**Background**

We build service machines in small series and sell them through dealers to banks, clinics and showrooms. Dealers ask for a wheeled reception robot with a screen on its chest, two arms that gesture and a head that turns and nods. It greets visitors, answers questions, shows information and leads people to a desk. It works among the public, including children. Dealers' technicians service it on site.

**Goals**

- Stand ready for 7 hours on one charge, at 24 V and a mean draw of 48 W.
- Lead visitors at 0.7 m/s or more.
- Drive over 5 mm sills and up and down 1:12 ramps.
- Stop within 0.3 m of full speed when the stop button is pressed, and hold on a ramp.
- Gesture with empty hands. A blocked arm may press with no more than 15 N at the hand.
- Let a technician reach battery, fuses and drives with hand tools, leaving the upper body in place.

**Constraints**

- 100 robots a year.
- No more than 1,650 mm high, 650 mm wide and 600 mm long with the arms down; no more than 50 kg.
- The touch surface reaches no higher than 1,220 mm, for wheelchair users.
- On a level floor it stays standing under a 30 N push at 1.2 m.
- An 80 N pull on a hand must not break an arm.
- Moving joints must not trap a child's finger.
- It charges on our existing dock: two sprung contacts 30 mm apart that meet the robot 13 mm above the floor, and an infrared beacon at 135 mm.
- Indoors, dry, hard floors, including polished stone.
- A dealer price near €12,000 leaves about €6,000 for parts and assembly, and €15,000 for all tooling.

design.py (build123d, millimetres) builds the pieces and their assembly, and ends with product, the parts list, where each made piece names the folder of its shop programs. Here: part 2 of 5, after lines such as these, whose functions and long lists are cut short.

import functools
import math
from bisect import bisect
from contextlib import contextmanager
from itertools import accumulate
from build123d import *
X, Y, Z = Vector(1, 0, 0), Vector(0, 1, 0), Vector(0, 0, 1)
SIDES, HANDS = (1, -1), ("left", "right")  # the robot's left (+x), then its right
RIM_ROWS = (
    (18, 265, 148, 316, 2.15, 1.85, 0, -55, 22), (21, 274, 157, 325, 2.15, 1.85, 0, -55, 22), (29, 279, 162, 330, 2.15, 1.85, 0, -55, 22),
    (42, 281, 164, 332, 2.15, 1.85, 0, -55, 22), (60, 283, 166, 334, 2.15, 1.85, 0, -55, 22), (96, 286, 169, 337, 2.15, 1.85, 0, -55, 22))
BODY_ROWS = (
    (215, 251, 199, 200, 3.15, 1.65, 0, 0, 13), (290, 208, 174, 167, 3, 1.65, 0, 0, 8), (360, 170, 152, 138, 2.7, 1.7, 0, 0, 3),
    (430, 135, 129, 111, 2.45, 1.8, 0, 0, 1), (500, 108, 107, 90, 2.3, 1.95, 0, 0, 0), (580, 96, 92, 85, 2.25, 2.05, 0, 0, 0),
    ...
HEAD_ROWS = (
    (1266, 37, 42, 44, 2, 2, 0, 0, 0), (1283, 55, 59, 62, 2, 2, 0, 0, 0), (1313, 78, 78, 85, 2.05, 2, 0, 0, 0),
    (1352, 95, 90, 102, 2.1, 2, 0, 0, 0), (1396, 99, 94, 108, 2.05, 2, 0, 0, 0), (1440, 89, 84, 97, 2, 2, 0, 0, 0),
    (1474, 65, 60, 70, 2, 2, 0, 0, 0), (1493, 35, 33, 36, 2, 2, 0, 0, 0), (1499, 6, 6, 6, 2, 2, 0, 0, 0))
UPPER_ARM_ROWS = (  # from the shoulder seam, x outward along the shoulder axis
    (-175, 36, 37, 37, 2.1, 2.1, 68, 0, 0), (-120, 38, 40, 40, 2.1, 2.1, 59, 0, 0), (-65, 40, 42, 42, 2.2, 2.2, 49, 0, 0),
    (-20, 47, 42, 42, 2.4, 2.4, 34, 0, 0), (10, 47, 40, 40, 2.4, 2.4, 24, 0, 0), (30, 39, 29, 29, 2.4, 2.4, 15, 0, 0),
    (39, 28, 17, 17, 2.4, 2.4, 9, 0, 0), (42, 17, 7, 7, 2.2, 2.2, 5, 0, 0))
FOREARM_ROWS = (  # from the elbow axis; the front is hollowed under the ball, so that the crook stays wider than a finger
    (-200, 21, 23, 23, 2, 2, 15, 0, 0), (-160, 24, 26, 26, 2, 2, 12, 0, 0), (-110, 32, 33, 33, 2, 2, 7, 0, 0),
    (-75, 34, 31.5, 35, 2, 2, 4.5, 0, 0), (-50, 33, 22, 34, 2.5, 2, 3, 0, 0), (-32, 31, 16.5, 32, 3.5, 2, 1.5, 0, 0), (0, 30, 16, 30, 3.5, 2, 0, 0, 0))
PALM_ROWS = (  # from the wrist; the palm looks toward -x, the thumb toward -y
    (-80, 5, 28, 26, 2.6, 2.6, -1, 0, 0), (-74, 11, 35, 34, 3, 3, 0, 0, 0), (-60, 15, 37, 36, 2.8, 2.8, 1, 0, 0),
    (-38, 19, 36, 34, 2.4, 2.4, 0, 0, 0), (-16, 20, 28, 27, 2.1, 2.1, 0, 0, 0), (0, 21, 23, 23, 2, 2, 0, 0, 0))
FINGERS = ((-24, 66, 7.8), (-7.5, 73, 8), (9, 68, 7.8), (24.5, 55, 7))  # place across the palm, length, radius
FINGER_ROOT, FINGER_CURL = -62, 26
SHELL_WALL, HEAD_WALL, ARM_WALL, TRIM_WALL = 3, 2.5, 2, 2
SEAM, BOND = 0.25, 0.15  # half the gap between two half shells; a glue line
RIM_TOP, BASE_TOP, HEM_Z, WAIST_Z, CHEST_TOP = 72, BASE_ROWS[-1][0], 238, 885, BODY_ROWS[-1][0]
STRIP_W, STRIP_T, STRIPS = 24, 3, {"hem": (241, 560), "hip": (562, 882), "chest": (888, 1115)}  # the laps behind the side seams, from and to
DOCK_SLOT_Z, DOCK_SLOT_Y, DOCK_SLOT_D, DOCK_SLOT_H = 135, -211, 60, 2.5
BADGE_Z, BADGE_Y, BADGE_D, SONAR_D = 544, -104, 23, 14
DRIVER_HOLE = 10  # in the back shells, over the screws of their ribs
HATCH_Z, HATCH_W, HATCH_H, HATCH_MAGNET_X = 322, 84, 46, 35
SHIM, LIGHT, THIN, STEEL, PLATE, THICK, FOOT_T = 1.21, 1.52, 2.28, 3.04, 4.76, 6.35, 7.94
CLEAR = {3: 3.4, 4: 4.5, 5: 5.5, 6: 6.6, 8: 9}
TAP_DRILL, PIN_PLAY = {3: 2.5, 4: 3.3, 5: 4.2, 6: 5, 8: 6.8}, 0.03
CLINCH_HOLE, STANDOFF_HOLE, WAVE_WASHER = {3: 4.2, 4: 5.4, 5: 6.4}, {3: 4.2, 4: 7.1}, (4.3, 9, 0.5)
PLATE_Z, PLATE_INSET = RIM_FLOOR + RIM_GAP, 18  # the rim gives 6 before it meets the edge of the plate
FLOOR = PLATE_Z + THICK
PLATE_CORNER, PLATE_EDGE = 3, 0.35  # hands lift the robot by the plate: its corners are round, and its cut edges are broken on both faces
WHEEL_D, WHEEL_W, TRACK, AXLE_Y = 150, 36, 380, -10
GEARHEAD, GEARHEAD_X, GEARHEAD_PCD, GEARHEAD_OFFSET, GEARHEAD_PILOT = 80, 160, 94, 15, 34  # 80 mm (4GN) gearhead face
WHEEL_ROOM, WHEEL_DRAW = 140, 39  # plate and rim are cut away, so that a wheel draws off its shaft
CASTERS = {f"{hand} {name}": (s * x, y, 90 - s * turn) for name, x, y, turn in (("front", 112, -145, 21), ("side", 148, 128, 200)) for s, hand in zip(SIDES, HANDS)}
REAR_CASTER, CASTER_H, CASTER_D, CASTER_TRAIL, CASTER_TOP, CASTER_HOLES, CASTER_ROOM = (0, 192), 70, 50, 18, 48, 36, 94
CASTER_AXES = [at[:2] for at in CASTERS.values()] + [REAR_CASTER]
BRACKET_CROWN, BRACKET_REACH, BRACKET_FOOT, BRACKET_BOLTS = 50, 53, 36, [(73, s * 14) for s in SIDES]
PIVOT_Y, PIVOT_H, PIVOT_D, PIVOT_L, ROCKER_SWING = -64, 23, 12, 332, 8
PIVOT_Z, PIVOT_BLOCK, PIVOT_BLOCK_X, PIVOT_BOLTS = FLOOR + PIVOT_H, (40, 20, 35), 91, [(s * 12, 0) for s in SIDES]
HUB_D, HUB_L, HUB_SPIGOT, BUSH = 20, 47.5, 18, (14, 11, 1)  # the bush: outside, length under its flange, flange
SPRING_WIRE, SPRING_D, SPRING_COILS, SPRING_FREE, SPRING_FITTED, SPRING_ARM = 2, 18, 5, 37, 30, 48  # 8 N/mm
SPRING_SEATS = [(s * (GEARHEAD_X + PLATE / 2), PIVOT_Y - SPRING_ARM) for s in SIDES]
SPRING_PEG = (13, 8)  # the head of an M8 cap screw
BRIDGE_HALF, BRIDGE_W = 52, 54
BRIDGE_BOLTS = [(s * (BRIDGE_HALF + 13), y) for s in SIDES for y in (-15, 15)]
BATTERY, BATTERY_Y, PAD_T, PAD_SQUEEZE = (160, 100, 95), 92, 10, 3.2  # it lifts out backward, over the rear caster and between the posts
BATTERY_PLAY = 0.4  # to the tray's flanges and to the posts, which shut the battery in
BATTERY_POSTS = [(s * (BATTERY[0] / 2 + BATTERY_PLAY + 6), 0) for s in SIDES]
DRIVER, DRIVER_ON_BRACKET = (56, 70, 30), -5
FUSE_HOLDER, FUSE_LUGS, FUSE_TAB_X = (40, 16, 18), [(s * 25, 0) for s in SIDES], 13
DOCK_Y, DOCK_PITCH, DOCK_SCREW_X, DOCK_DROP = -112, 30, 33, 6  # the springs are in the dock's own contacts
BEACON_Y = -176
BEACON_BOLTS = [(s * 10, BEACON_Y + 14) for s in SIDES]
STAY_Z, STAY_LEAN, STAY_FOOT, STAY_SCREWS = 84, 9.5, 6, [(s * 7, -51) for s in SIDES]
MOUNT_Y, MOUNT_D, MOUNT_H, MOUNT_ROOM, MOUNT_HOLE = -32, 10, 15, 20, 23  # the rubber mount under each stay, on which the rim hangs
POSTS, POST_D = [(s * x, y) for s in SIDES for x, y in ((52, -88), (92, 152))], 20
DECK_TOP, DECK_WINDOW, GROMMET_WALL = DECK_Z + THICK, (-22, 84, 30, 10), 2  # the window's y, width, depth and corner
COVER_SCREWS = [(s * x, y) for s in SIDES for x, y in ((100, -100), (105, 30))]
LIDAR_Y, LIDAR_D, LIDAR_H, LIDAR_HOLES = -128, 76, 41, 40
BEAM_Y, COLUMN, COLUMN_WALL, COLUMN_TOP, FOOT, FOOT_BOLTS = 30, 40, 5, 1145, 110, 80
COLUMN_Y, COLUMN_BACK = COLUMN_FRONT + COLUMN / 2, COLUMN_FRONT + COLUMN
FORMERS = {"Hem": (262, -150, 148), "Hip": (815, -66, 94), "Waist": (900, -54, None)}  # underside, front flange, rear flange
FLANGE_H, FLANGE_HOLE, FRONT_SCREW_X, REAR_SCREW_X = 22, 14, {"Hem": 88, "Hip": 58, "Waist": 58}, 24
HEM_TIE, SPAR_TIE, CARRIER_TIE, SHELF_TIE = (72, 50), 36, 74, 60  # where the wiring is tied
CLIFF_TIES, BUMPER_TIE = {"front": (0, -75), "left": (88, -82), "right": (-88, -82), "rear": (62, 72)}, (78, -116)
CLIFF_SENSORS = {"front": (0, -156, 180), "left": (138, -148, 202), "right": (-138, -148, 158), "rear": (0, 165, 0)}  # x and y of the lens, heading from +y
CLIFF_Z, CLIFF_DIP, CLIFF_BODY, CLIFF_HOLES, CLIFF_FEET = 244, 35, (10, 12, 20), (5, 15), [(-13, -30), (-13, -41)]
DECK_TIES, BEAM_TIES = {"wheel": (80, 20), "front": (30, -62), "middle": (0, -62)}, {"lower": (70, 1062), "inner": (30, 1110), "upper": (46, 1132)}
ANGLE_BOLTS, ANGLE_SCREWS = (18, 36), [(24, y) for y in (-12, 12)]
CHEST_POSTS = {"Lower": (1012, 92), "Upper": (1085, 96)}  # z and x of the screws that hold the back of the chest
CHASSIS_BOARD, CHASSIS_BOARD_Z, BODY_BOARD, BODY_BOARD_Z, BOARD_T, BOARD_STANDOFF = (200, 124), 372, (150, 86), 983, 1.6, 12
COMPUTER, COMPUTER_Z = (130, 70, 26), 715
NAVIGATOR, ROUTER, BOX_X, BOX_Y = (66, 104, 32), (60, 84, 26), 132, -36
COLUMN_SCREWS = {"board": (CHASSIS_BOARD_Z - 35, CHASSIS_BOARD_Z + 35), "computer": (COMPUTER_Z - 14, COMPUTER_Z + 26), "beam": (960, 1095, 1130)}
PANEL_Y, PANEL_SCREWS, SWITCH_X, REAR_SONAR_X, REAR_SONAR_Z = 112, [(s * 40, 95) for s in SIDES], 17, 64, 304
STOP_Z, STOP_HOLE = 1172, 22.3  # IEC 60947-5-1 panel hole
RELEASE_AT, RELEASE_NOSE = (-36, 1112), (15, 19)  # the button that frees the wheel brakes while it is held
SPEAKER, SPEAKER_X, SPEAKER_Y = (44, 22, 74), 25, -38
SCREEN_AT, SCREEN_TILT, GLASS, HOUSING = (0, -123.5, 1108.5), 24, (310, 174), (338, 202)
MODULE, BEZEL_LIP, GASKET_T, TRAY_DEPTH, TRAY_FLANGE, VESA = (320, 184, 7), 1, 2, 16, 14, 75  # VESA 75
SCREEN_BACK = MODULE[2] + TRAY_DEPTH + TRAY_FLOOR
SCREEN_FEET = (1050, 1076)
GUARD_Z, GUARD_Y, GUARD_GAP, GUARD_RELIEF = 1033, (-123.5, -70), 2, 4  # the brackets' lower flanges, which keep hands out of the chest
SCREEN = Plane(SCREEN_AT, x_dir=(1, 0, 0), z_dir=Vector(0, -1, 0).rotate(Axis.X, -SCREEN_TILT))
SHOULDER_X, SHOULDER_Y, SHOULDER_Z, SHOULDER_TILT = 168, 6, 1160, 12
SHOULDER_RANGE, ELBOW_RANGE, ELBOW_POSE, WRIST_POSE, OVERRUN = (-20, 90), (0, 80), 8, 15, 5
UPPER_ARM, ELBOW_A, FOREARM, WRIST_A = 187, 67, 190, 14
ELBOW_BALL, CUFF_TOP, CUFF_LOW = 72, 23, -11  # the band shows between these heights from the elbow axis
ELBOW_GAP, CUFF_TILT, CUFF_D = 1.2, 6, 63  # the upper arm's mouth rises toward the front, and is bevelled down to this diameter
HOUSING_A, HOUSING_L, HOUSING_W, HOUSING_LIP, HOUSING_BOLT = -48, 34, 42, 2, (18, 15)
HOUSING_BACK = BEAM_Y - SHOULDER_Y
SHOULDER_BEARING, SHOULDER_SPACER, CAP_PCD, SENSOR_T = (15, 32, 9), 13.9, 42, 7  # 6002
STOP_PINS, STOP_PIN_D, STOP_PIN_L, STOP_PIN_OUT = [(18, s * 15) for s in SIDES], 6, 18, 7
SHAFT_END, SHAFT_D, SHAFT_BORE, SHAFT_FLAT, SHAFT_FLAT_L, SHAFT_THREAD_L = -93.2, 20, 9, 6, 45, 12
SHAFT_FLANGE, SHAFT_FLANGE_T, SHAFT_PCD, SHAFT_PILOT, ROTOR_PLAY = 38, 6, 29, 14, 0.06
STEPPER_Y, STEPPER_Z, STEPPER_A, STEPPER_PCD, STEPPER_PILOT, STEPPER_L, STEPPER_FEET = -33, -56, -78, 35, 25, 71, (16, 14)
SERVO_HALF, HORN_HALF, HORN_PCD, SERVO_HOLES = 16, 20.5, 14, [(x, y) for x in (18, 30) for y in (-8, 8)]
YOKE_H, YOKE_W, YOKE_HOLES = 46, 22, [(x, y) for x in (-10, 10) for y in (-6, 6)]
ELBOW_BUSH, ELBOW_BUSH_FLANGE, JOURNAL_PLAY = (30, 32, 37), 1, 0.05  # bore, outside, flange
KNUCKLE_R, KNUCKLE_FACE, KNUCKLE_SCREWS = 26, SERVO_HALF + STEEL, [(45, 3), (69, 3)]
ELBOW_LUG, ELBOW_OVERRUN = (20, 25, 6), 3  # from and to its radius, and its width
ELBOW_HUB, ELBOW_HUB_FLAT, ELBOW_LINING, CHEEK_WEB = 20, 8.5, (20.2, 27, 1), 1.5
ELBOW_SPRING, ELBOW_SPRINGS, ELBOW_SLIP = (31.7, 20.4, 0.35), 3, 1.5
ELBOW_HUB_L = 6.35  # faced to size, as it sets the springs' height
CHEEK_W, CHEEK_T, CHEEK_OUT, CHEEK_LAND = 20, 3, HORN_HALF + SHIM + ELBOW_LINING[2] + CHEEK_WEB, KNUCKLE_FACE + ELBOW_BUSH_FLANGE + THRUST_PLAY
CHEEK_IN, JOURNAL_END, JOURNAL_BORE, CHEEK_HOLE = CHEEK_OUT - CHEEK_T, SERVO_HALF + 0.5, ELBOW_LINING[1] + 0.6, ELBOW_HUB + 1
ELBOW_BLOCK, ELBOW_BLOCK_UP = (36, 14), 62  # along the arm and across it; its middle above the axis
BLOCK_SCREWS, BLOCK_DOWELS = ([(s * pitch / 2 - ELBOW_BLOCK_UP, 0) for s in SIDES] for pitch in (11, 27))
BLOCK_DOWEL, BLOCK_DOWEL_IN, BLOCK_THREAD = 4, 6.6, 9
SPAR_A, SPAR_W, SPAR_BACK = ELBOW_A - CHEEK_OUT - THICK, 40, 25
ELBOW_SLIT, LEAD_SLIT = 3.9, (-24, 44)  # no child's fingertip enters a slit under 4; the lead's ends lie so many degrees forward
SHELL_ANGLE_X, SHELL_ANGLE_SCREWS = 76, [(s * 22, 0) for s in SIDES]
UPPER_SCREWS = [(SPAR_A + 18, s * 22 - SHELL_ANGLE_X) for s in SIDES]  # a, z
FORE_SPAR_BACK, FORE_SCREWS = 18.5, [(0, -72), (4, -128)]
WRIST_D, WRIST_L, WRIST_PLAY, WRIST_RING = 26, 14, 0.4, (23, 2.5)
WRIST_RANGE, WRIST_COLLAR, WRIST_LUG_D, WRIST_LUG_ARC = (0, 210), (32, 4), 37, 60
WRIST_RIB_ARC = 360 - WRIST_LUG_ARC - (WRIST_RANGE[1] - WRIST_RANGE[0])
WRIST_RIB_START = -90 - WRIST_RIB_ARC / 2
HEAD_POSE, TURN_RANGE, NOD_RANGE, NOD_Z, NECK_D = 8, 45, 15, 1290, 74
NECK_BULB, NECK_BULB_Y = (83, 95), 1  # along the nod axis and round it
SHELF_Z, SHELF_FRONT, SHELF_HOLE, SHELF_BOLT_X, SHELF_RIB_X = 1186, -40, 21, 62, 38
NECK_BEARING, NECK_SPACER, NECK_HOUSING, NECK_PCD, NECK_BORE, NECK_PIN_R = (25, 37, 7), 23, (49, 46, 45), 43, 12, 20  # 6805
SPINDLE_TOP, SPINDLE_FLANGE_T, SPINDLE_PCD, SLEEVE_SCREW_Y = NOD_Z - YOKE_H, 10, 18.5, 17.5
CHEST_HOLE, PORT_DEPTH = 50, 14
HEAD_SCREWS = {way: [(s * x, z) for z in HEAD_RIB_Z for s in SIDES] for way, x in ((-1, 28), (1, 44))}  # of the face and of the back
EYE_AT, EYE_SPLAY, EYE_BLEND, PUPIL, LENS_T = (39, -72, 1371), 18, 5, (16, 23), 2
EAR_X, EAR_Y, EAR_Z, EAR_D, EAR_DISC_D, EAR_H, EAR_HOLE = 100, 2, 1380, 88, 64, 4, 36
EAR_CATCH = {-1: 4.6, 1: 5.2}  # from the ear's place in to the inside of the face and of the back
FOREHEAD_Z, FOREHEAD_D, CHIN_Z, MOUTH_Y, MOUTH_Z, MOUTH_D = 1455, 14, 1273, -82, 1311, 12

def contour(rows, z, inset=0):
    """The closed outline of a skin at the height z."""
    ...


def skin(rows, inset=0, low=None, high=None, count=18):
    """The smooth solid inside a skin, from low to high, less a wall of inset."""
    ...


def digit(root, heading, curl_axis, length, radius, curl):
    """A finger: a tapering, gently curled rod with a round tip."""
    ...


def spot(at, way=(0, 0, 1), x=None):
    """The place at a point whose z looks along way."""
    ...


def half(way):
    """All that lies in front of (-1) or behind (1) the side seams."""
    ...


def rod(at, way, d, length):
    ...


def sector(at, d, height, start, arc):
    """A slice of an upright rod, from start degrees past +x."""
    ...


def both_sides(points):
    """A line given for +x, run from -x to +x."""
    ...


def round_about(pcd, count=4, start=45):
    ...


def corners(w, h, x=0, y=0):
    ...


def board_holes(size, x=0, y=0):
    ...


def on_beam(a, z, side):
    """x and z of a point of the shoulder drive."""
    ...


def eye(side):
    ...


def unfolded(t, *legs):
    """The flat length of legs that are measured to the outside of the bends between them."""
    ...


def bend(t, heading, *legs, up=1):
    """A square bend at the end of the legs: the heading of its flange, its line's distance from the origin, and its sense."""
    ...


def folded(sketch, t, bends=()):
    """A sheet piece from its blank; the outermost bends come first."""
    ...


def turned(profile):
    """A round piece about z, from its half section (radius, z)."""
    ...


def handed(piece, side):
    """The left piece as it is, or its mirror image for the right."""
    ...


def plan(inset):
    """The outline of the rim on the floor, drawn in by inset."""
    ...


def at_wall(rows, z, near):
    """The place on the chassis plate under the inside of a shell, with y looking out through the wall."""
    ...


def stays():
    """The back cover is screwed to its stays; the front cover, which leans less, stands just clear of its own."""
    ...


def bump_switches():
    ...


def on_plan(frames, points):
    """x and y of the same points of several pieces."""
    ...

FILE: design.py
# ---------------------------------------------------------------- arms
def limb_half(outer, room, way, screws, spar_back):
    """Half a limb's shell. The bosses of the two halves grip the spar between them; the screws enter from behind."""
    face = spar_back - THIN if way < 0 else spar_back
    with BuildPart() as shell:
        add(outer)
        add(half(way), mode=Mode.INTERSECT)
        add(room.cut(*(rod((x, face, z), (0, way, 0), 11, 70) for x, z in screws)), mode=Mode.SUBTRACT)
        if way < 0:
            add([rod((x, face, z), (0, way, 0), 9, face + 2) for x, z in screws])
            add([rod((x, face, z), (0, way, 0), 4, 8) for x, z in screws], mode=Mode.SUBTRACT)
        else:
            add([rod((x, face, z), (0, way, 0), CLEAR[3] + 0.2, 30) for x, z in screws], mode=Mode.SUBTRACT)
            add([rod((x, face + LIMB_SEAT, z), (0, way, 0), 6.6, 30) for x, z in screws], mode=Mode.SUBTRACT)
    return shell.part


LIMB_SEAT = 2.5


@functools.cache
def upper_arm_solids():
    centre = Pos(ELBOW_A, 0, -UPPER_ARM)
    mouth, low = centre * Rot(-CUFF_TILT, 0, 0) * Pos(0, 0, CUFF_TOP), UPPER_ARM_ROWS[0][0]
    bevel = lambda r: mouth * turned([(0, 0), (r, 0), (r + 120, 120), (r + 120, 300), (0, 300)])
    with BuildPart() as outer:
        add(skin(UPPER_ARM_ROWS, 0, low, None, 22))
        split(bisect_by=Plane.YZ, keep=Keep.TOP)
        add(bevel(CUFF_D / 2), mode=Mode.INTERSECT)
    with BuildPart() as room:
        add(skin(UPPER_ARM_ROWS, ARM_WALL, low, None, 22))
        split(bisect_by=Plane.YZ.offset(ARM_WALL), keep=Keep.TOP)
        add(bevel(CUFF_D / 2 - 2.5 * ARM_WALL), mode=Mode.INTERSECT)
        add(rod((-2, 0, 0), (1, 0, 0), SHAFT_D + 1, 8))
        with Locations(centre):
            Sphere(ELBOW_BALL / 2 + ELBOW_GAP)
        with BuildSketch(Plane(centre).offset(ELBOW_BLOCK_UP - ELBOW_BLOCK[0] / 2 + 1)):  # two ribs on the elbow's block centre the mouth on the ball
            Rectangle(2 * (CHEEK_IN - SEAM), 2 * ELBOW_BALL)
            Rectangle(2 * CHEEK_IN, ELBOW_BLOCK[1] + 2 * SEAM, mode=Mode.SUBTRACT)
            chamfer(vertices(), 1)
            SlotOverall(50, 18, rotation=90, mode=Mode.SUBTRACT)
        extrude(amount=ARM_WALL, mode=Mode.SUBTRACT)
    return outer.part, room.part


@functools.cache
def make_upper_arm(way, side=1):
    return handed(make_upper_arm(way, 1), side) if side < 0 else limb_half(*upper_arm_solids(), way, UPPER_SCREWS, SPAR_BACK)


@functools.cache
def forearm_solids():
    """Its top is a cup that carries on the elbow's ball."""
    with BuildPart() as outer:
        add(skin(FOREARM_ROWS, 0, -FOREARM, CUFF_LOW + 1))
        Sphere(ELBOW_BALL / 2)
        split(bisect_by=Plane.XY.offset(CUFF_LOW - BOND), keep=Keep.BOTTOM)
    with BuildPart() as room:
        add(skin(FOREARM_ROWS, ARM_WALL, WRIST_L - FOREARM, CUFF_LOW + 1))
        Sphere(ELBOW_BALL / 2 - ARM_WALL)
        add(rod((WRIST_A, 0, -FOREARM - 2), (0, 0, 1), WRIST_D + 2 * WRIST_PLAY, WRIST_L + 4))
        end, height = (WRIST_A, 0, -FOREARM), WRIST_L + WRIST_COLLAR[1] + 2 * WRIST_PLAY  # the wrist's stop rib
        add(sector(end, 2 * WRIST_D, height, WRIST_RIB_START, WRIST_RIB_ARC).cut(rod(end, Z, WRIST_COLLAR[0] + 2 * WRIST_PLAY, height)), mode=Mode.SUBTRACT)
    return outer.part, room.part


@functools.cache
def make_forearm(way, side=1):
    return handed(make_forearm(way, 1), side) if side < 0 else limb_half(*forearm_solids(), way, FORE_SCREWS, FORE_SPAR_BACK)


@functools.cache
def make_hand(side=1):
    if side < 0:
        return handed(make_hand(1), side)
    r, groove, top = WRIST_D / 2, WRIST_RING[0] / 2, WRIST_L + 2 * WRIST_PLAY
    collar, end = WRIST_COLLAR[0] / 2, top + WRIST_COLLAR[1]
    with BuildPart() as hand:
        add(skin(PALM_ROWS, count=12))
        add([digit((0, y, FINGER_ROOT), (-0.05, y / 400, -1), (0, 1, 0), length, radius, FINGER_CURL) for y, length, radius in FINGERS])
        add(digit((-3, -13, -18), (-0.35, -1.15, -1), (1, 0, 0), 74, 11, 40))  # the thumb
        # the wrist stub with its ring groove, collar and stop lug, and the bore that lightens the hand
        add(turned([(0, -1), (r, -1), (r, top / 2 - 1.8), (groove, top / 2 - 1.8), (groove, top / 2 + 1.8), (r, top / 2 + 1.8), (r, top), (collar, top), (collar, end), (0, end)]))
        add(sector((0, 0, top), WRIST_LUG_D, WRIST_COLLAR[1], WRIST_RIB_START + WRIST_RIB_ARC - WRIST_RANGE[0], WRIST_LUG_ARC))
        add(rod((2, 2, top + 5), (0, 0, -1), 12, 70), mode=Mode.SUBTRACT)
    return hand.part


def make_elbow_band(way):
    """Half of the ball round the elbow, which turns in the upper arm's mouth; only a band of it shows. It comes off with its half of the forearm."""
    inside = ELBOW_BALL / 2 - ARM_WALL
    with BuildPart() as lip:  # bonded into the forearm's cup
        Sphere(inside - BOND)
        with Locations((0, 0, CUFF_LOW)):
            Box(2 * KNUCKLE_R, ELBOW_BALL, 12, mode=Mode.INTERSECT)
    with BuildPart() as hollow:
        Sphere(inside)
        with Locations((0, 0, CUFF_LOW + 3)):
            Box(2 * KNUCKLE_R, ELBOW_BALL, ELBOW_BALL, align=(Align.CENTER, Align.CENTER, Align.MAX), mode=Mode.SUBTRACT)
        with Locations(*[(s * (SERVO_HALF + STEEL / 2), 0, 0) for s in SIDES]):  # two ribs seat it on the knuckles
            Box(ARM_WALL, ELBOW_BALL, ELBOW_BALL, mode=Mode.SUBTRACT)
        Sphere(inside - ARM_WALL)
        add(rod((-CHEEK_LAND, 0, 0), X, 2 * (KNUCKLE_R + SEAM), 2 * CHEEK_LAND))
        add([rod((s * CHEEK_LAND, 0, 0), X * s, ELBOW_BUSH[2] + 2, KNUCKLE_R - CHEEK_LAND) for s in SIDES])
    with BuildPart() as band:
        Sphere(ELBOW_BALL / 2)
        split(bisect_by=Plane.XY.offset(CUFF_LOW), keep=Keep.TOP)
        add(lip.part)
        add(hollow.part, mode=Mode.SUBTRACT)
        for start in (s * (CHEEK_IN + CHEEK_T / 2) - ELBOW_SLIT / 2 for s in SIDES):  # slits for the two cheeks
            with BuildSketch(Plane.YZ.offset(start)):
                for turn in (ELBOW_RANGE[0] - ELBOW_OVERRUN, *(sum(ELBOW_RANGE) * k / 3 for k in (1, 2)), ELBOW_RANGE[1] + ELBOW_OVERRUN):
                    Rectangle(CHEEK_W + 1.6, ELBOW_BALL / 2, rotation=turn, align=(Align.CENTER, Align.MIN))
            extrude(amount=ELBOW_SLIT, mode=Mode.SUBTRACT)
        with BuildSketch(Plane.YZ):  # the lead's way in
            Polygon((0, 0), *[round_about(2 * ELBOW_BALL, 1, 90 + end)[0] for end in LEAD_SLIT], align=None)
        extrude(amount=ELBOW_SLIT / 2, both=True, mode=Mode.SUBTRACT)
        add(half(way), mode=Mode.INTERSECT)
    return band.part


# ---------------------------------------------------------------- head
def eye_socket(side, inset):
    """The funnel in front of an eye, grown by a wall of inset."""
    with BuildPart() as funnel:
        with BuildSketch(eye(side).offset(-inset)):
            Ellipse(*(r + 1.5 + 0.53 * inset for r in PUPIL))
        with BuildSketch(eye(side).offset(30)):
            Ellipse(38 + 1.2 * inset, 45 + 1.2 * inset, rotation=side * 14)
        loft()
    return funnel.part


def mouth(inset):
    return rod((-40, MOUTH_Y, MOUTH_Z), X, MOUTH_D + 2 * inset, 80)


@functools.cache
def head_solid(inset, low):
    with BuildPart() as head:
        add(skin(HEAD_ROWS, inset, low, None, 22))
        add([eye_socket(s, inset) for s in SIDES], mode=Mode.SUBTRACT)
        fillet([rim.edge() for rim in head.faces().sort_by(SortBy.AREA)[-1].inner_wires()], EYE_BLEND - inset)
        add(mouth(inset), mode=Mode.SUBTRACT)
    return head.part


def head_cuts(way):
    """The openings of a head half, in x and z."""
    with BuildSketch() as cuts:
        if way < 0:
            with Locations(*[(s * (EYE_AT[0] - 0.5), EYE_AT[2]) for s in SIDES]):
                Ellipse(PUPIL[0] - 1, PUPIL[1])
            with Locations((0, FOREHEAD_Z)):
                Circle(FOREHEAD_D / 2 + 0.4)
        else:
            with Locations(*HEAD_SCREWS[way]):
                Circle(DRIVER_HOLE / 2)
    return cuts.sketch


EAR_PORTS = [(Vector(s * EAR_X, EAR_Y, EAR_Z), X * -s) for s in SIDES]


def make_head(way):
    with BuildPart() as head:
        add(head_solid(0, CHIN_Z))
        add(head_solid(HEAD_WALL, CHIN_Z - 7), mode=Mode.SUBTRACT)
        add(half(way), mode=Mode.INTERSECT)
        extrude(Plane.XZ * head_cuts(way), 250, dir=(0, way, 0), mode=Mode.SUBTRACT)
        add([rod(at, along, EAR_HOLE, PORT_DEPTH) for at, along in EAR_PORTS], mode=Mode.SUBTRACT)
    return head.part


def on_temple(d, thick):
    """A round patch that lies on the left side of the head."""
    with BuildPart() as patch:
        add(rod((60, EAR_Y, EAR_Z), X, d, 60))
        add(skin(HEAD_ROWS, -thick, EAR_Z - 52, EAR_Z + 52, 10), mode=Mode.INTERSECT)
        add(skin(HEAD_ROWS, -BOND, EAR_Z - 56, EAR_Z + 56, 10), mode=Mode.SUBTRACT)
    return patch.part


def make_ear_ring(side):
    with BuildPart() as ear:
        add(on_temple(EAR_D, EAR_H))
        add(rod((60, EAR_Y, EAR_Z), X, EAR_DISC_D + 2 * BOND, 60), mode=Mode.SUBTRACT)
    return handed(ear.part, side)


def make_ear_disc(side):
    """Two wings spring from the far end of its spigot; their ridges catch behind the shell and let go on a 45 degree ramp."""
    axis, r, wall, wing = spot((EAR_X, EAR_Y, EAR_Z), X, -Z), EAR_HOLE / 2 - 0.15, 1.5, 14
    with BuildPart() as spigot:
        ridge = turned([(r - wall, -7), (r, -7), (r + 1.15, -1.75), (r + 1.15, -1.15), (r, 0), (r - wall, 0)])
        add([Pos(0, 0, -depth) * ridge & half(way) for way, depth in EAR_CATCH.items()])
        Box(wing, EAR_D, 40, mode=Mode.INTERSECT)
        add(turned([(r - wall, -29), (r - 0.6, -29), (r, -28), (r, -0.5), (r - wall, -0.5)]))
        with BuildSketch(Plane.XZ):
            with Locations((0, -24)):
                Rectangle(wing + 1.6, 20.8, align=(Align.CENTER, Align.MIN))
                Rectangle(wing, 20, align=(Align.CENTER, Align.MIN), mode=Mode.SUBTRACT)
        extrude(amount=EAR_HOLE, both=True, mode=Mode.SUBTRACT)
    with BuildPart() as disc:
        add([on_temple(EAR_DISC_D, EAR_H + 1.5), axis * spigot.part])
    return handed(disc.part, side)


def blank_eye_lens():
    with BuildSketch() as blank:
        Ellipse(PUPIL[0] + 3, PUPIL[1] + 3)
    return blank.sketch, LENS_T


def make_eye_lens():
    return folded(*blank_eye_lens())


def make_neck_sleeve():
    """Inside the head it swells to a bulb round the nod axis, which fills the head's oval opening to 2 at every nod."""
    foot = CHEST_TOP + 1.5 - SPINDLE_TOP
    with BuildPart() as sleeve:
        for wall, mode in ((0, Mode.ADD), (TRIM_WALL, Mode.SUBTRACT)):
            add(rod((0, 0, foot), Z, NECK_D - 2 * wall, YOKE_H - foot), mode=mode)
            with BuildSketch(Plane((0, NECK_BULB_Y, YOKE_H), x_dir=X, z_dir=-Y)):
                Ellipse(*(d / 2 - wall for d in NECK_BULB))
                split(bisect_by=Plane.XZ, keep=Keep.BOTTOM)
            revolve(axis=Axis((0, NECK_BULB_Y, YOKE_H), X), mode=mode)
        split(bisect_by=Plane.XY.offset(YOKE_H - 2), keep=Keep.BOTTOM)
        with BuildSketch():  # two lugs on the spindle
            Rectangle(16, NECK_D - 2)
            Rectangle(20, YOKE_W + 4, mode=Mode.SUBTRACT)
            with Locations(*[(0, s * SLEEVE_SCREW_Y) for s in SIDES]):
                Circle(CLEAR[3] / 2 + 0.1, mode=Mode.SUBTRACT)
        extrude(amount=3.5)
    return sleeve.part


# ---------------------------------------------------------------- sheet metal
def tie_slots(points, t, turn=90):
    """Two slots at each point, which leave a bridge for a cable tie."""
    with BuildSketch() as slots:
        with Locations(*[Pos(at) * Rot(0, 0, turn) * Pos(0, s * math.ceil(t)) for at in set(points) for s in SIDES]):
            SlotCenterToCenter(5, math.ceil(t))
    return slots.sketch


def is_corner(outline, vertex):
    """Whether two edges of an outline meet at an angle there."""
    a, b = (edge.tangent_at(end) for edge in outline.edges() for end in (0, 1) if (edge @ end - Vector(vertex)).length < 0.01)
    return a.cross(b).length > 0.1


PIVOT_BLOCKS, SENSOR_LUGS = [Pos(s * PIVOT_BLOCK_X, PIVOT_Y, FLOOR) for s in SIDES], [(-11, 0), (11, 0)]


def blank_chassis_plate():
    with BuildSketch() as blank:
        add(Face(plan(PLATE_INSET)))
        with Locations(*[(s * ((TRACK - WHEEL_W + WHEEL_ROOM) / 2 - 5), AXLE_Y) for s in SIDES]):
            RectangleRounded(WHEEL_ROOM, WHEEL_ROOM, 5, mode=Mode.SUBTRACT)
        with Locations(*CASTER_AXES):
            Circle(CASTER_ROOM / 2, mode=Mode.SUBTRACT)
        with Locations(*[Pos(0, 0, -FLOOR) * at_wall(RIM_ROWS, FLOOR, at[:2]) for at in CASTERS.values()]):
            Rectangle(76, 76, mode=Mode.SUBTRACT)
        outline = blank.face().outer_wire()
        fillet([corner for corner in outline.vertices() if is_corner(outline, corner)], PLATE_CORNER)
        with Locations(*on_plan([Pos(REAR_CASTER)], BRIDGE_BOLTS), *on_plan(map(caster_bracket, CASTERS), BRACKET_BOLTS)):
            Circle(2.5, mode=Mode.SUBTRACT)
        with Locations(*SPRING_SEATS):
            Circle(4, mode=Mode.SUBTRACT)
        with Locations(*on_plan(PIVOT_BLOCKS, PIVOT_BOLTS)):
            Circle(CLEAR[5] / 2 + 0.15, mode=Mode.SUBTRACT)
        with Locations(*on_plan(stays(), [(0, MOUNT_Y)])):
            Circle(MOUNT_HOLE / 2, mode=Mode.SUBTRACT)
        with Locations(*POSTS):
            Circle(CLEAR[8] / 2, mode=Mode.SUBTRACT)
        with Locations(*[(x, BATTERY_Y) for x, _ in BATTERY_POSTS]):
            Circle(CLEAR[5] / 2, mode=Mode.SUBTRACT)
        with Locations(*on_plan(stays(), STAY_SCREWS), *BEACON_BOLTS, *[(s * DOCK_SCREW_X, DOCK_Y) for s in SIDES]):
            Circle(2, mode=Mode.SUBTRACT)
        with Locations(*on_plan(bump_switches(), SENSOR_LUGS)):
            Circle(1.5, mode=Mode.SUBTRACT)
        with Locations((0, DOCK_Y)):
            SlotCenterToCenter(DOCK_PITCH, 23, mode=Mode.SUBTRACT)
    return blank.sketch, THICK


def make_chassis_plate():
    return folded(*blank_chassis_plate())


def blank_wheel_rocker():
    """In y and z. The tongue under its nose stands in the spring. At the ends of the swing the tongue meets the spring's peg, and the heel the chassis plate."""
    sole = lambda way, up, *reaches: [tuple(Vector(PIVOT_Y, PIVOT_Z) + Vector(way * reach, up - PIVOT_H).rotate(Axis.Z, way * ROCKER_SWING))[:2] for reach in reaches]
    tip, heel = sole(-1, SPRING_PEG[1], SPRING_ARM + 3.5, SPRING_ARM - 6.5), sole(1, 0, 86, 96)
    middle, spring, seat, tongue, land = WHEEL_D / 2 + GEARHEAD_OFFSET, PIVOT_Y - SPRING_ARM, FLOOR + SPRING_FITTED, 6.3, SPRING_D / 2 + 5
    top = middle + GEARHEAD / 2 + 4
    with BuildSketch() as blank:
        Polygon((spring - land, seat), (spring + land, seat), (PIVOT_Y - 9, PIVOT_Z - 14), *heel, (heel[1][0], top), (AXLE_Y - GEARHEAD / 2, top), (spring - land, seat + 14), align=None)
        fillet(blank.vertices(), 4)
        Polygon(*tip, (spring + tongue, seat), (spring - tongue, seat), align=None)
        with Locations((AXLE_Y, WHEEL_D / 2)):
            Circle(GEARHEAD_PILOT / 2 + 0.15, mode=Mode.SUBTRACT)
        with Locations((PIVOT_Y, PIVOT_Z)):
            Circle(HUB_SPIGOT / 2 + 0.1, mode=Mode.SUBTRACT)
        with Locations(*[(AXLE_Y + y, middle + z) for y, z in round_about(GEARHEAD_PCD)]):
            Circle(CLEAR[5] / 2, mode=Mode.SUBTRACT)
    return blank.sketch, PLATE


def make_wheel_rocker():
    return folded(*blank_wheel_rocker())


def caster_bracket(name):
    x, y, heading = CASTERS[name]
    return Pos(x, y, CASTER_H) * Rot(0, 0, heading)


DRIVER_SEAT = Pos(DRIVER_ON_BRACKET, 0, THICK) * Rot(0, 0, 90)


def blank_caster_bracket():
    """A Z whose crown lies on z = 0, over the caster; those at the sides also carry the wheel drivers."""
    legs = (BRACKET_REACH, CASTER_H - FLOOR + THICK)
    with BuildSketch() as blank:
        with Locations((-BRACKET_CROWN, 0)):
            RectangleRounded(BRACKET_CROWN + unfolded(THICK, *legs, BRACKET_FOOT), CASTER_TOP, 5, align=(Align.MIN, Align.CENTER))
        with Locations(*[(unfolded(THICK, *legs, x - BRACKET_REACH + THICK), y) for x, y in BRACKET_BOLTS]):
            Circle(CLEAR[5] / 2, mode=Mode.SUBTRACT)
        with Locations(*corners(CASTER_HOLES, CASTER_HOLES)):
            Circle(2.5, mode=Mode.SUBTRACT)
        with Locations(*on_plan([DRIVER_SEAT], lugs(DRIVER))):
            Circle(1.5, mode=Mode.SUBTRACT)
    return blank.sketch, THICK, [bend(THICK, 0, *legs), bend(THICK, 0, BRACKET_REACH, up=-1)]


def make_caster_bracket():
    return folded(*blank_caster_bracket())


def cliff_bracket(name):
    """Under the hem former, at the side of the sensor's lens; its y looks out."""
    x, y, heading = CLIFF_SENSORS[name]
    return Pos(x, y, FORMERS["Hem"][0]) * Rot(0, 0, heading) * Rot(0, 180, 0) * Pos(-CLIFF_BODY[0] / 2, 0)


CLIFF_EYE = spot((CLIFF_BODY[0] / 2, 0, FORMERS["Hem"][0] - CLIFF_Z), Y.rotate(Axis.X, CLIFF_DIP), X)  # the lens on its bracket, looking along z


def blank_cliff_bracket():
    holes = [(CLIFF_EYE * Pos(0, 0, -back)).position for back in CLIFF_HOLES]
    with BuildSketch() as blank:
        with Locations((-20, 1)):
            RectangleRounded(unfolded(STEEL, 20, 21), 47, 4, align=(Align.MIN, Align.MAX))
        with Locations(*CLIFF_FEET, *[(unfolded(STEEL, 0, at.Z), at.Y) for at in holes]):
            Circle(1.5, mode=Mode.SUBTRACT)
    return blank.sketch, STEEL, [bend(STEEL, 0, 0)]


def make_cliff_bracket():
    return folded(*blank_cliff_bracket())

def blank_caster_bridge():
    """A hat section whose crown lies on z = 0."""
    legs = (BRIDGE_HALF, CASTER_H - FLOOR + STEEL)
    with BuildSketch() as blank:
        RectangleRounded(2 * unfolded(STEEL, *legs, 24), BRIDGE_W, 4)
        with Locations(*[(math.copysign(unfolded(STEEL, *legs, abs(x) - BRIDGE_HALF + STEEL), x), y) for x, y in BRIDGE_BOLTS]):
            SlotOverall(CLEAR[5] + 1.5, CLEAR[5], mode=Mode.SUBTRACT)
        with Locations(*corners(CASTER_HOLES, CASTER_HOLES)):
            Circle(CLINCH_HOLE[5] / 2, mode=Mode.SUBTRACT)
    return blank.sketch, STEEL, [bend(STEEL, h, *legs) for h in (0, 180)] + [bend(STEEL, h, BRIDGE_HALF, up=-1) for h in (0, 180)]


def make_caster_bridge():
    return folded(*blank_caster_bridge())


def blank_battery_bar():
    with BuildSketch() as blank:
        RectangleRounded(2 * BATTERY_POSTS[0][0] + 20, 40, 6)
        with Locations(*BATTERY_POSTS):
            Circle(CLEAR[5] / 2 + 0.15, mode=Mode.SUBTRACT)
        with Locations(*FUSE_LUGS):
            Circle(1.5, mode=Mode.SUBTRACT)
    return blank.sketch, PLATE


def make_battery_bar():
    return folded(*blank_battery_bar())


def blank_battery_tray():
    outside = BATTERY[1] / 2 + BATTERY_PLAY + THIN
    with BuildSketch() as blank:
        RectangleRounded(BATTERY[0] - 10, 2 * unfolded(THIN, outside, 30), 4)
        RectangleRounded(2 * BATTERY_POSTS[0][0] + 20, 40, 6)
        with Locations(*BATTERY_POSTS):
            Circle(CLEAR[5] / 2, mode=Mode.SUBTRACT)
    return blank.sketch, THIN, [bend(THIN, h, outside) for h in (90, 270)]


def make_battery_tray():
    return folded(*blank_battery_tray())


def blank_battery_pad():
    with BuildSketch() as blank:
        RectangleRounded(BATTERY[0] - 14, BATTERY[1] - 8, 4)
    return blank.sketch, PAD_T


def make_battery_pad():
    return folded(*blank_battery_pad())


def blank_receiver_bracket():
    """Its upright's front face is at y = 0."""
    eye_level = unfolded(THIN, 0, DOCK_SLOT_Z - FLOOR)
    with BuildSketch() as blank:
        with Locations((0, 21)):
            RectangleRounded(34, eye_level + 33, 4, align=(Align.CENTER, Align.MAX))
        with Locations(*[(x, y - BEACON_Y) for x, y in BEACON_BOLTS]):
            Circle(CLEAR[4] / 2, mode=Mode.SUBTRACT)
        with Locations((0, -eye_level)):
            Circle(5.5, mode=Mode.SUBTRACT)
            with Locations(*SENSOR_LUGS):
                Circle(CLINCH_HOLE[3] / 2, mode=Mode.SUBTRACT)
    return blank.sketch, THIN, [bend(THIN, 270, 0)]


def make_receiver_bracket():
    return folded(*blank_receiver_bracket())


def deck_window(spread):
    y, width, depth, corner = DECK_WINDOW
    with BuildSketch() as window:
        with Locations((0, y)):
            RectangleRounded(width + 2 * spread, depth + 2 * spread, corner + spread)
    return window.sketch


def make_cable_grommet():
    """It keeps the base wiring off the cut edge of the deck."""
    with BuildPart() as grommet:
        extrude(deck_window(2 * GROMMET_WALL), GROMMET_WALL)
        extrude(deck_window(GROMMET_WALL), -THICK - GROMMET_WALL)
        extrude(deck_window(0), 2 * THICK, both=True, mode=Mode.SUBTRACT)
        faces = grommet.faces().sort_by(Axis.Z)
        fillet(faces[0].inner_wires()[0].edges() + faces[-1].inner_wires()[0].edges(), 1)
    return grommet.part


def blank_deck():
    with BuildSketch() as blank:
        Polygon(*both_sides([(50, -170), (118, -112), (118, 130), (102, 168)]), align=None)
        fillet(blank.vertices(), 12)
        add(deck_window(GROMMET_WALL + BOND), mode=Mode.SUBTRACT)
        with Locations((0, LIDAR_Y)):
            Circle(12, mode=Mode.SUBTRACT)
        with Locations(*[(x, BATTERY_Y) for x, _ in BATTERY_POSTS]):  # a driver's way to the battery bar's screws
            Circle(6, mode=Mode.SUBTRACT)
        with Locations(*POSTS, *corners(FOOT_BOLTS, FOOT_BOLTS, 0, COLUMN_Y)):
            Circle(CLEAR[8] / 2, mode=Mode.SUBTRACT)
        with Locations(*corners(LIDAR_HOLES, LIDAR_HOLES, 0, LIDAR_Y)):
            Circle(CLEAR[4] / 2, mode=Mode.SUBTRACT)
        with Locations(*COVER_SCREWS):
            Circle(STANDOFF_HOLE[4] / 2, mode=Mode.SUBTRACT)
        add(tie_slots([(s * x, y) for x, y in DECK_TIES.values() for s in SIDES], THICK), mode=Mode.SUBTRACT)
        add(tie_slots([(s * BUMPER_TIE[0], BUMPER_TIE[1]) for s in SIDES], THICK, 0), mode=Mode.SUBTRACT)
    return blank.sketch, THICK


def make_deck():
    return folded(*blank_deck())


def blank_column_foot():
    with BuildSketch() as blank:
        RectangleRounded(FOOT, FOOT, 10)
        Circle(10, mode=Mode.SUBTRACT)
        with Locations(*corners(FOOT_BOLTS, FOOT_BOLTS)):
            Circle(CLEAR[8] / 2, mode=Mode.SUBTRACT)
    return blank.sketch, FOOT_T


def make_column_foot():
    return folded(*blank_column_foot())


def column_holes():
    """Mouth and direction of the threads in the column's walls."""
    holes = [(z - drop, X * s) for z, _, _ in FORMERS.values() for drop in ANGLE_BOLTS for s in SIDES]
    holes += [(z, Y) for heights in COLUMN_SCREWS.values() for z in heights] + [(z, -Y) for z in COLUMN_SCREWS["beam"][1:]]
    return [(Z * z - way * COLUMN / 2, way) for z, way in holes]


def make_column():
    with BuildPart() as column:
        with BuildSketch(Plane.XY.offset(DECK_TOP + FOOT_T)):
            RectangleRounded(COLUMN, COLUMN, 2 * COLUMN_WALL)
            RectangleRounded(COLUMN - 2 * COLUMN_WALL, COLUMN - 2 * COLUMN_WALL, COLUMN_WALL, mode=Mode.SUBTRACT)
        extrude(amount=COLUMN_TOP - DECK_TOP - FOOT_T)
        with Locations(*[spot(at, -way) for at, way in column_holes()]):
            Hole(2.5, COLUMN_WALL)
    return column.part


def blank_former_angle():
    """The column's side is at x = 0; the piece hangs upside down under its former."""
    with BuildSketch() as blank:
        with Locations((-34, 0)):
            RectangleRounded(unfolded(STEEL, 34, 46), COLUMN, 4, align=(Align.MIN, Align.CENTER))
        with Locations(*[(unfolded(STEEL, 0, drop), 0) for drop in ANGLE_BOLTS]):
            Circle(CLEAR[5] / 2, mode=Mode.SUBTRACT)
        with Locations(*[(-x, y) for x, y in ANGLE_SCREWS]):
            Circle(1.5, mode=Mode.SUBTRACT)
    return blank.sketch, STEEL, [bend(STEEL, 0, 0)]


def make_former_angle():
    return folded(*blank_former_angle())


def lugs(size):
    """The two screw holes of a boxed unit."""
    return [(0, s * (size[1] / 2 + 5)) for s in SIDES]


SPEAKER_LUGS = [(s * 12, SPEAKER[1] / 2 + 5) for s in SIDES]
FORMER_NUTS = {  # thread size and place of the nuts that are pressed into each former
    "Hem": [(3, (s * BOX_X + x, BOX_Y + y)) for s, size in zip(SIDES, (NAVIGATOR, ROUTER)) for x, y in lugs(size)] + [(4, at) for at in PANEL_SCREWS],
    "Hip": [], "Waist": [(3, (s * SPEAKER_X + x, SPEAKER_Y + y)) for s in SIDES for x, y in SPEAKER_LUGS]}
CABLE_WINDOWS = {"Hem": (14, 90, 48), "Hip": (14, 90, 46), "Waist": (11, 120, 50)}  # y, width, depth


def blank_former(name):
    z, front, rear = FORMERS[name]
    flanges = [(-1, -front, FRONT_SCREW_X[name], CLEAR[4] + 0.3)] + ([(1, rear, REAR_SCREW_X, CLINCH_HOLE[4])] if rear else [])
    with BuildSketch() as blank:
        add(Face(contour(BODY_ROWS, z + THIN, SHELL_WALL + STRIP_T + 3)).translate((0, 0, -z - THIN)))
        for way, outside, x, hole in flanges:
            with Locations((0, way * (outside - 3 * THIN + 100))):
                Rectangle(600, 200, mode=Mode.SUBTRACT)
            with Locations((0, way * (unfolded(THIN, outside, FLANGE_H) - 20))):
                RectangleRounded(2 * x + 20, 40, 3)
            with Locations(*[(s * x, way * unfolded(THIN, outside, FLANGE_HOLE)) for s in SIDES]):
                Circle(hole / 2, mode=Mode.SUBTRACT)
        with Locations((0, COLUMN_Y)):
            RectangleRounded(COLUMN + 1, COLUMN + 1, 2, mode=Mode.SUBTRACT)
            with Locations(*[(s * (COLUMN / 2 + x), y) for x, y in ANGLE_SCREWS for s in SIDES]):
                Circle(CLEAR[3] / 2 + 0.15, mode=Mode.SUBTRACT)
        with Locations((0, CABLE_WINDOWS[name][0])):
            RectangleRounded(*CABLE_WINDOWS[name][1:], 6, mode=Mode.SUBTRACT)
        if name == "Hem":
            add(tie_slots([(s * HEM_TIE[0], HEM_TIE[1]) for s in SIDES] + list(CLIFF_TIES.values()), THIN), mode=Mode.SUBTRACT)
            with Locations(*on_plan(map(cliff_bracket, CLIFF_SENSORS), CLIFF_FEET)):
                Circle(CLEAR[3] / 2, mode=Mode.SUBTRACT)
        for size, at in FORMER_NUTS[name]:
            with Locations(at):
                Circle(CLINCH_HOLE[size] / 2, mode=Mode.SUBTRACT)
    return blank.sketch, THIN, [bend(THIN, way * 90, outside) for way, outside, _, _ in flanges]


def make_former(name):
    return folded(*blank_former(name))


def carrier_blank(size, z, bolts, standoffs):
    """A flat plate on the front of the column, in x and z."""
    with BuildSketch() as blank:
        with Locations((0, z)):
            RectangleRounded(*size, 6)
        with Locations(*[(0, height) for height in bolts]):
            Circle(CLEAR[5] / 2, mode=Mode.SUBTRACT)
        with Locations(*standoffs):
            Circle(STANDOFF_HOLE[3] / 2, mode=Mode.SUBTRACT)
    return blank.sketch, THIN


COMPUTER_LUGS = corners(COMPUTER[0] + 10, COMPUTER[1] - 20)
COMPUTER_SCREWS = [(x, y + COMPUTER_Z) for x, y in COMPUTER_LUGS]


def blank_board_carrier():
    return carrier_blank((CHASSIS_BOARD[0] + 6, CHASSIS_BOARD[1] + 6), CHASSIS_BOARD_Z, COLUMN_SCREWS["board"], board_holes(CHASSIS_BOARD, 0, CHASSIS_BOARD_Z))


def make_board_carrier():
    return folded(*blank_board_carrier())


def blank_computer_carrier():
    return carrier_blank((COMPUTER[0] + 26, COMPUTER[1] + 4), COMPUTER_Z, COLUMN_SCREWS["computer"], COMPUTER_SCREWS)


def make_computer_carrier():
    return folded(*blank_computer_carrier())


def blank_switch_panel():
    """Its upright's back face is at y = 0."""
    level = lambda z: unfolded(STEEL, 0, z - FORMERS["Hem"][0] - THIN)
    with BuildSketch() as blank:
        Polygon(*both_sides([(78, -25), (78, level(REAR_SONAR_Z + 12)), (44, level(HATCH_Z + 24))]), align=None)
        fillet(blank.vertices(), 4)
        with Locations(*[(x, y - PANEL_Y) for x, y in PANEL_SCREWS]):
            Circle(CLEAR[4] / 2, mode=Mode.SUBTRACT)
        for x, z, d in [(SWITCH_X, HATCH_Z, 19.3), (-SWITCH_X, HATCH_Z, 12.3), *((s * REAR_SONAR_X, REAR_SONAR_Z, SONAR_D + 0.3) for s in SIDES)]:
            with Locations((x, level(z))):
                Circle(d / 2, mode=Mode.SUBTRACT)
    return blank.sketch, STEEL, [bend(STEEL, 90, 0)]


def make_switch_panel():
    return folded(*blank_switch_panel())


def blank_shoulder_beam():
    """In x and z."""
    with BuildSketch() as blank:
        Polygon(*both_sides([(0, 934), (84, 934), (101, 1005), (110, 1080), (145, 1142), (151, 1190), (118, 1193), (74, 1178), (50, 1178), (50, 1150)]), align=None)
        fillet(blank.vertices(), 4)
        with Locations(*[(0, z) for z in COLUMN_SCREWS["beam"]]):
            Circle(CLEAR[5] / 2, mode=Mode.SUBTRACT)
        with Locations(*board_holes(BODY_BOARD, 0, BODY_BOARD_Z)):
            Circle(STANDOFF_HOLE[3] / 2, mode=Mode.SUBTRACT)
        for s in SIDES:
            with Locations(*[on_beam(HOUSING_A + HOUSING_BOLT[0], v * HOUSING_BOLT[1], s) for v in SIDES]):
                Circle(CLEAR[5] / 2, mode=Mode.SUBTRACT)
            with Locations(*[on_beam(STEPPER_A - STEPPER_FEET[0], STEPPER_Z + v * STEPPER_FEET[1], s) for v in SIDES]):  # slots that tension the belt
                SlotCenterToCenter(5, CLEAR[4], rotation=90 - s * SHOULDER_TILT, mode=Mode.SUBTRACT)
            with Locations((s * SHELF_BOLT_X, SHELF_Z - SHELF_HOLE), *[(s * VESA / 2, z) for z in SCREEN_FEET]):
                Circle(CLEAR[4] / 2 + 0.15, mode=Mode.SUBTRACT)
            with Locations(*[(s * x, z) for z, x in CHEST_POSTS.values()]):
                Circle(2, mode=Mode.SUBTRACT)
            add(tie_slots([(s * x, z) for x, z in BEAM_TIES.values()], PLATE), mode=Mode.SUBTRACT)
    return blank.sketch, PLATE


def make_shoulder_beam():
    return folded(*blank_shoulder_beam())


def blank_stop_bracket():
    """In x and z."""
    with BuildSketch() as blank:
        with Locations((0, STOP_Z)):
            RectangleRounded(44, 35, 12)
        with Locations((0, COLUMN_SCREWS["beam"][1] - 11)):
            RectangleRounded(COLUMN - 4, 80, 4, align=(Align.CENTER, Align.MIN))
        with Locations((RELEASE_AT[0] / 2, RELEASE_AT[1])):
            SlotCenterToCenter(-RELEASE_AT[0], 29)
        for at, d in (((0, STOP_Z), STOP_HOLE), (RELEASE_AT, 19.3)):
            with Locations(at):
                Circle(d / 2, mode=Mode.SUBTRACT)
        with Locations(*[(0, z) for z in COLUMN_SCREWS["beam"][1:]]):
            Circle(CLEAR[5] / 2, mode=Mode.SUBTRACT)
    return blank.sketch, STEEL


def make_stop_bracket():
    return folded(*blank_stop_bracket())


def blank_screen_bracket(side=1):
    """Its x is the robot's z, and its y the robot's y on the left, from the middle of the screen's back."""
    middle = SCREEN.from_local_coords((0, 0, -SCREEN_BACK))
    rear, low, high = BEAM_Y - middle.Y, SCREEN_FEET[0] - 9 - middle.Z, SCREEN_FEET[1] + 9 - middle.Z
    slanted = lambda along, out: tuple(Vector(along, -out).rotate(Axis.Z, SCREEN_TILT))[:2]
    reach, tip, end = VESA / 2 + 8, unfolded(THIN, 0, FLANGE_H), unfolded(THIN, rear, FLANGE_H)
    drop, (near, far) = middle.Z - GUARD_Z, (y - middle.Y for y in GUARD_Y)
    lip = -unfolded(THIN, drop, VESA / 2 + FLANGE_HOLE - GUARD_GAP / 2)
    guard = [(low, far), (lip, far), (lip, near), (-drop - 2 * GUARD_RELIEF, near), (-drop - GUARD_RELIEF, near + GUARD_RELIEF), (low, near + GUARD_RELIEF)]
    outline = [slanted(-reach, tip), slanted(reach, tip), slanted(reach, -12), (high, 44), (high, end), (low, end), *guard, slanted(-reach, -8)]
    with BuildSketch() as blank:
        Polygon(*[(x, side * y) for x, y in outline][::side], align=None)
        fillet(blank.vertices(), 3)
        with Locations(*[(x, side * y) for x, y in (slanted(v * VESA / 2, unfolded(THIN, 0, FLANGE_HOLE)) for v in SIDES)]):
            Circle(CLEAR[4] / 2, mode=Mode.SUBTRACT)
        with Locations(*[(z - middle.Z, side * unfolded(THIN, rear, FLANGE_HOLE)) for z in SCREEN_FEET]):
            Circle(CLINCH_HOLE[4] / 2, mode=Mode.SUBTRACT)
    return blank.sketch, THIN, [bend(THIN, side * 90, rear), bend(THIN, side * (SCREEN_TILT - 90), 0), bend(THIN, 180, drop)]


def make_screen_bracket(side=1):
    return folded(*blank_screen_bracket(side))


def blank_screen_plate():
    with BuildSketch() as blank:
        RectangleRounded(VESA + 60, VESA + 20, 8)
        Circle(13, mode=Mode.SUBTRACT)
        with Locations(*corners(VESA, VESA)):
            Circle(CLINCH_HOLE[4] / 2, mode=Mode.SUBTRACT)
    return blank.sketch, THIN


def make_screen_plate():
    return folded(*blank_screen_plate())


def blank_stepper_bracket():
    reach = HOUSING_BACK - STEPPER_Y
    with BuildSketch() as blank:
        with Locations((-20, 0)):
            RectangleRounded(20 + unfolded(STEEL, reach, STEPPER_FEET[0] + 8), 44, 5, align=(Align.MIN, Align.CENTER))
        Circle(STEPPER_PILOT / 2 + 0.15, mode=Mode.SUBTRACT)
        with Locations(*round_about(STEPPER_PCD)):
            Circle(CLEAR[3] / 2, mode=Mode.SUBTRACT)
        with Locations(*[(unfolded(STEEL, reach, STEPPER_FEET[0]), v * STEPPER_FEET[1]) for v in SIDES]):
            Circle(CLINCH_HOLE[4] / 2, mode=Mode.SUBTRACT)
    return blank.sketch, STEEL, [bend(STEEL, 0, reach)]


def make_stepper_bracket():
    return folded(*blank_stepper_bracket())


def blank_bearing_cap():
    with BuildSketch() as blank:
        RectangleRounded(HOUSING_W - 1, HOUSING_W - 1, 6)
        Circle(14, mode=Mode.SUBTRACT)
        with Locations(*round_about(CAP_PCD)):
            Circle(CLEAR[3] / 2, mode=Mode.SUBTRACT)
    return blank.sketch, THIN


def make_bearing_cap():
    return folded(*blank_bearing_cap())


def double_d(d, flat, play=0):
    """A circle with two flats, each at flat from its centre."""
    with BuildSketch() as outline:
        Circle((d + play) / 2)
        Rectangle(2 * flat + play, 2 * d, mode=Mode.INTERSECT)
    return outline.sketch


def blank_clutch_plate(lug=False, play=PIN_PLAY):
    """A plate whose broached hole the shaft's two flats drive; with a lug, it also meets the stop pins."""
    with BuildSketch() as blank:
        if lug:
            pin, bearing = math.hypot(*STOP_PINS[0]), Vector(STOP_PINS[0]).get_angle(-X)
            spread = bearing - (SHOULDER_RANGE[1] - SHOULDER_RANGE[0]) / 2 - OVERRUN - math.degrees(math.asin(STOP_PIN_D / 2 / pin))
            Circle(pin + 2)
            Polygon((0, 0), *round_about(120, 1, -spread), (60, 0), *round_about(120, 1, spread), align=None, mode=Mode.INTERSECT)
        Circle(18)
        add(double_d(SHOULDER_BEARING[0], SHAFT_FLAT, play), mode=Mode.SUBTRACT)
    return blank.sketch, THICK if lug else STEEL


def make_clutch_plate(lug=False):
    return folded(*blank_clutch_plate(lug))


SPAR_BOLTS = round_about(SHAFT_PCD, 4, 45 + sum(SHOULDER_RANGE) / 2)


def block_holes():
    """Those of the screws and dowels that join cheeks and spar to the elbow's block."""
    with BuildSketch() as holes:
        for points, d in ((BLOCK_SCREWS, CLEAR[4]), (BLOCK_DOWELS, BLOCK_DOWEL + PIN_PLAY)):
            with Locations(*points):
                Circle(d / 2)
    return holes.sketch


def blank_upper_spar():
    """Its x runs down the arm from the shoulder axis; the right arm takes it turned over."""
    with BuildSketch() as blank:
        Rectangle(UPPER_ARM - ELBOW_BLOCK_UP + ELBOW_BLOCK[0] / 2 + 4, SPAR_W, align=(Align.MIN, Align.CENTER))
        fillet(blank.vertices().group_by(Axis.X)[-1], 8)
        Circle(SPAR_W / 2)
        Circle(SHAFT_PILOT / 2 + 0.15, mode=Mode.SUBTRACT)
        with Locations(*SPAR_BOLTS):
            Circle(CLEAR[4] / 2, mode=Mode.SUBTRACT)
        with Locations((SHELL_ANGLE_X, 0)), Locations(*SHELL_ANGLE_SCREWS):
            Circle(1.5, mode=Mode.SUBTRACT)
        with Locations((UPPER_ARM, 0)):
            add(block_holes(), mode=Mode.SUBTRACT)
    return blank.sketch, THICK


def make_upper_spar():
    return folded(*blank_upper_spar())


def blank_elbow_knuckle(bore=ELBOW_BUSH[1]):
    """Two of these hold the servo between them and turn on the cheeks' journals; x runs down the forearm. The ends of the notch meet the cheek's lug."""
    ends = [(180 + end + s * ELBOW_OVERRUN, s) for end, s in zip(ELBOW_RANGE, (-1, 1))]
    flanks = [[tuple(Vector(r, s * ELBOW_LUG[2] / 2).rotate(Axis.Z, turn))[:2] for r in (10, 2 * KNUCKLE_R)][::-s] for turn, s in ends]
    (neck, _), (last, y), wide = SERVO_HOLES[-1], KNUCKLE_SCREWS[-1], 12
    with BuildSketch() as blank:
        Circle(KNUCKLE_R)
        Polygon(*flanks[0], *flanks[1], align=None, mode=Mode.SUBTRACT)
        Circle(ELBOW_LUG[0] - 0.5)
        Polygon((0, -wide), (neck + 3, -wide), (neck + 11, y - 8), (last, y - 8), (last, y + 8), (neck + 3, wide), (0, wide), align=None)
        with Locations((last, y)):
            Circle(8)
        Circle(bore / 2, mode=Mode.SUBTRACT)
        for points, size in ((SERVO_HOLES[2:], 3), (KNUCKLE_SCREWS, 4)):
            with Locations(*points):
                Circle(CLEAR[size] / 2, mode=Mode.SUBTRACT)
    return blank.sketch, STEEL


def make_elbow_knuckle():
    return folded(*blank_elbow_knuckle())


def blank_horn_plate(hub=False):
    """Two discs, with the hub between them, are screwed to the servo's horn."""
    with BuildSketch() as blank:
        if hub:
            add(double_d(ELBOW_HUB, ELBOW_HUB_FLAT))
        else:
            Circle(ELBOW_LINING[1] / 2)
        with Locations(*round_about(HORN_PCD)):
            Circle(1.6, mode=Mode.SUBTRACT)
    return blank.sketch, ELBOW_HUB_L if hub else SHIM


def make_horn_plate(hub=False):
    return folded(*blank_horn_plate(hub))


def blank_pressure_plate():
    with BuildSketch() as blank:
        Circle(ELBOW_SPRING[0] / 2 + 0.65)
        add(double_d(ELBOW_HUB, ELBOW_HUB_FLAT, 0.2), mode=Mode.SUBTRACT)
    return blank.sketch, LIGHT


def make_pressure_plate():
    return folded(*blank_pressure_plate())


def blank_shell_angle():
    """It lies on the inner face of the upper spar, and its flange carries the arm's shells."""
    a, z = UPPER_SCREWS[0]
    boss = unfolded(THIN, SPAR_BACK, a - SPAR_A + THIN)
    with BuildSketch() as blank:
        with Locations((0, boss / 2)):
            RectangleRounded(2 * (SHELL_ANGLE_X + z) + 16, boss + 16, 4)
        with Locations(*SHELL_ANGLE_SCREWS, *[(s * (SHELL_ANGLE_X + z), boss) for s in SIDES]):
            Circle(CLEAR[3] / 2, mode=Mode.SUBTRACT)
    return blank.sketch, THIN, [bend(THIN, 90, SPAR_BACK)]


def make_shell_angle():
    return folded(*blank_shell_angle())


def blank_yoke_cheek():
    """Two of these make the yoke on a servo's horns; the wires pass between their feet."""
    axis = unfolded(THIN, HORN_HALF + THIN, YOKE_H)
    with BuildSketch() as blank:
        with Locations((NECK_BORE / 2, 0)):
            Rectangle(axis - NECK_BORE / 2, YOKE_W, align=(Align.MIN, Align.CENTER))
        with Locations((axis, 0)):
            Circle(YOKE_W / 2)
        fillet(blank.vertices().group_by(Axis.X)[0], 2)
        with Locations(*YOKE_HOLES[2:], *[(axis + x, y) for x, y in round_about(HORN_PCD)]):
            Circle(CLEAR[3] / 2, mode=Mode.SUBTRACT)
    return blank.sketch, THIN, [bend(THIN, 0, HORN_HALF + THIN)]


def make_yoke_cheek():
    return folded(*blank_yoke_cheek())


def blank_forearm_spar(side=1):
    """A channel down the back of the forearm, x from the elbow axis; its two legs carry the knuckles, and the outer one runs on."""
    top, short, end = KNUCKLE_SCREWS[0][0] - 7, KNUCKLE_SCREWS[1][0] + 8, 8 - FORE_SCREWS[-1][1]
    leg = lambda y: unfolded(THIN, SERVO_HALF, FORE_SPAR_BACK - y)
    outline = [(top, leg(-4)), (top, -leg(-4)), (short, -leg(-4)), (short, -9), (end, -3), (end, leg(4)), (short, leg(-4))]
    with BuildSketch() as blank:
        Polygon(*[(x, side * y) for x, y in outline][::side], align=None)
        fillet(blank.vertices(), 1)
        with Locations(*[(x, s * leg(y)) for x, y in KNUCKLE_SCREWS for s in SIDES]):
            Circle(CLINCH_HOLE[4] / 2, mode=Mode.SUBTRACT)
        with Locations(*[(-z, side * a) for a, z in FORE_SCREWS]):
            Circle(CLEAR[3] / 2 + 0.1, mode=Mode.SUBTRACT)
    return blank.sketch, THIN, [bend(THIN, h, SERVO_HALF) for h in (90, 270)]


def make_forearm_spar(side=1):
    return folded(*blank_forearm_spar(side))
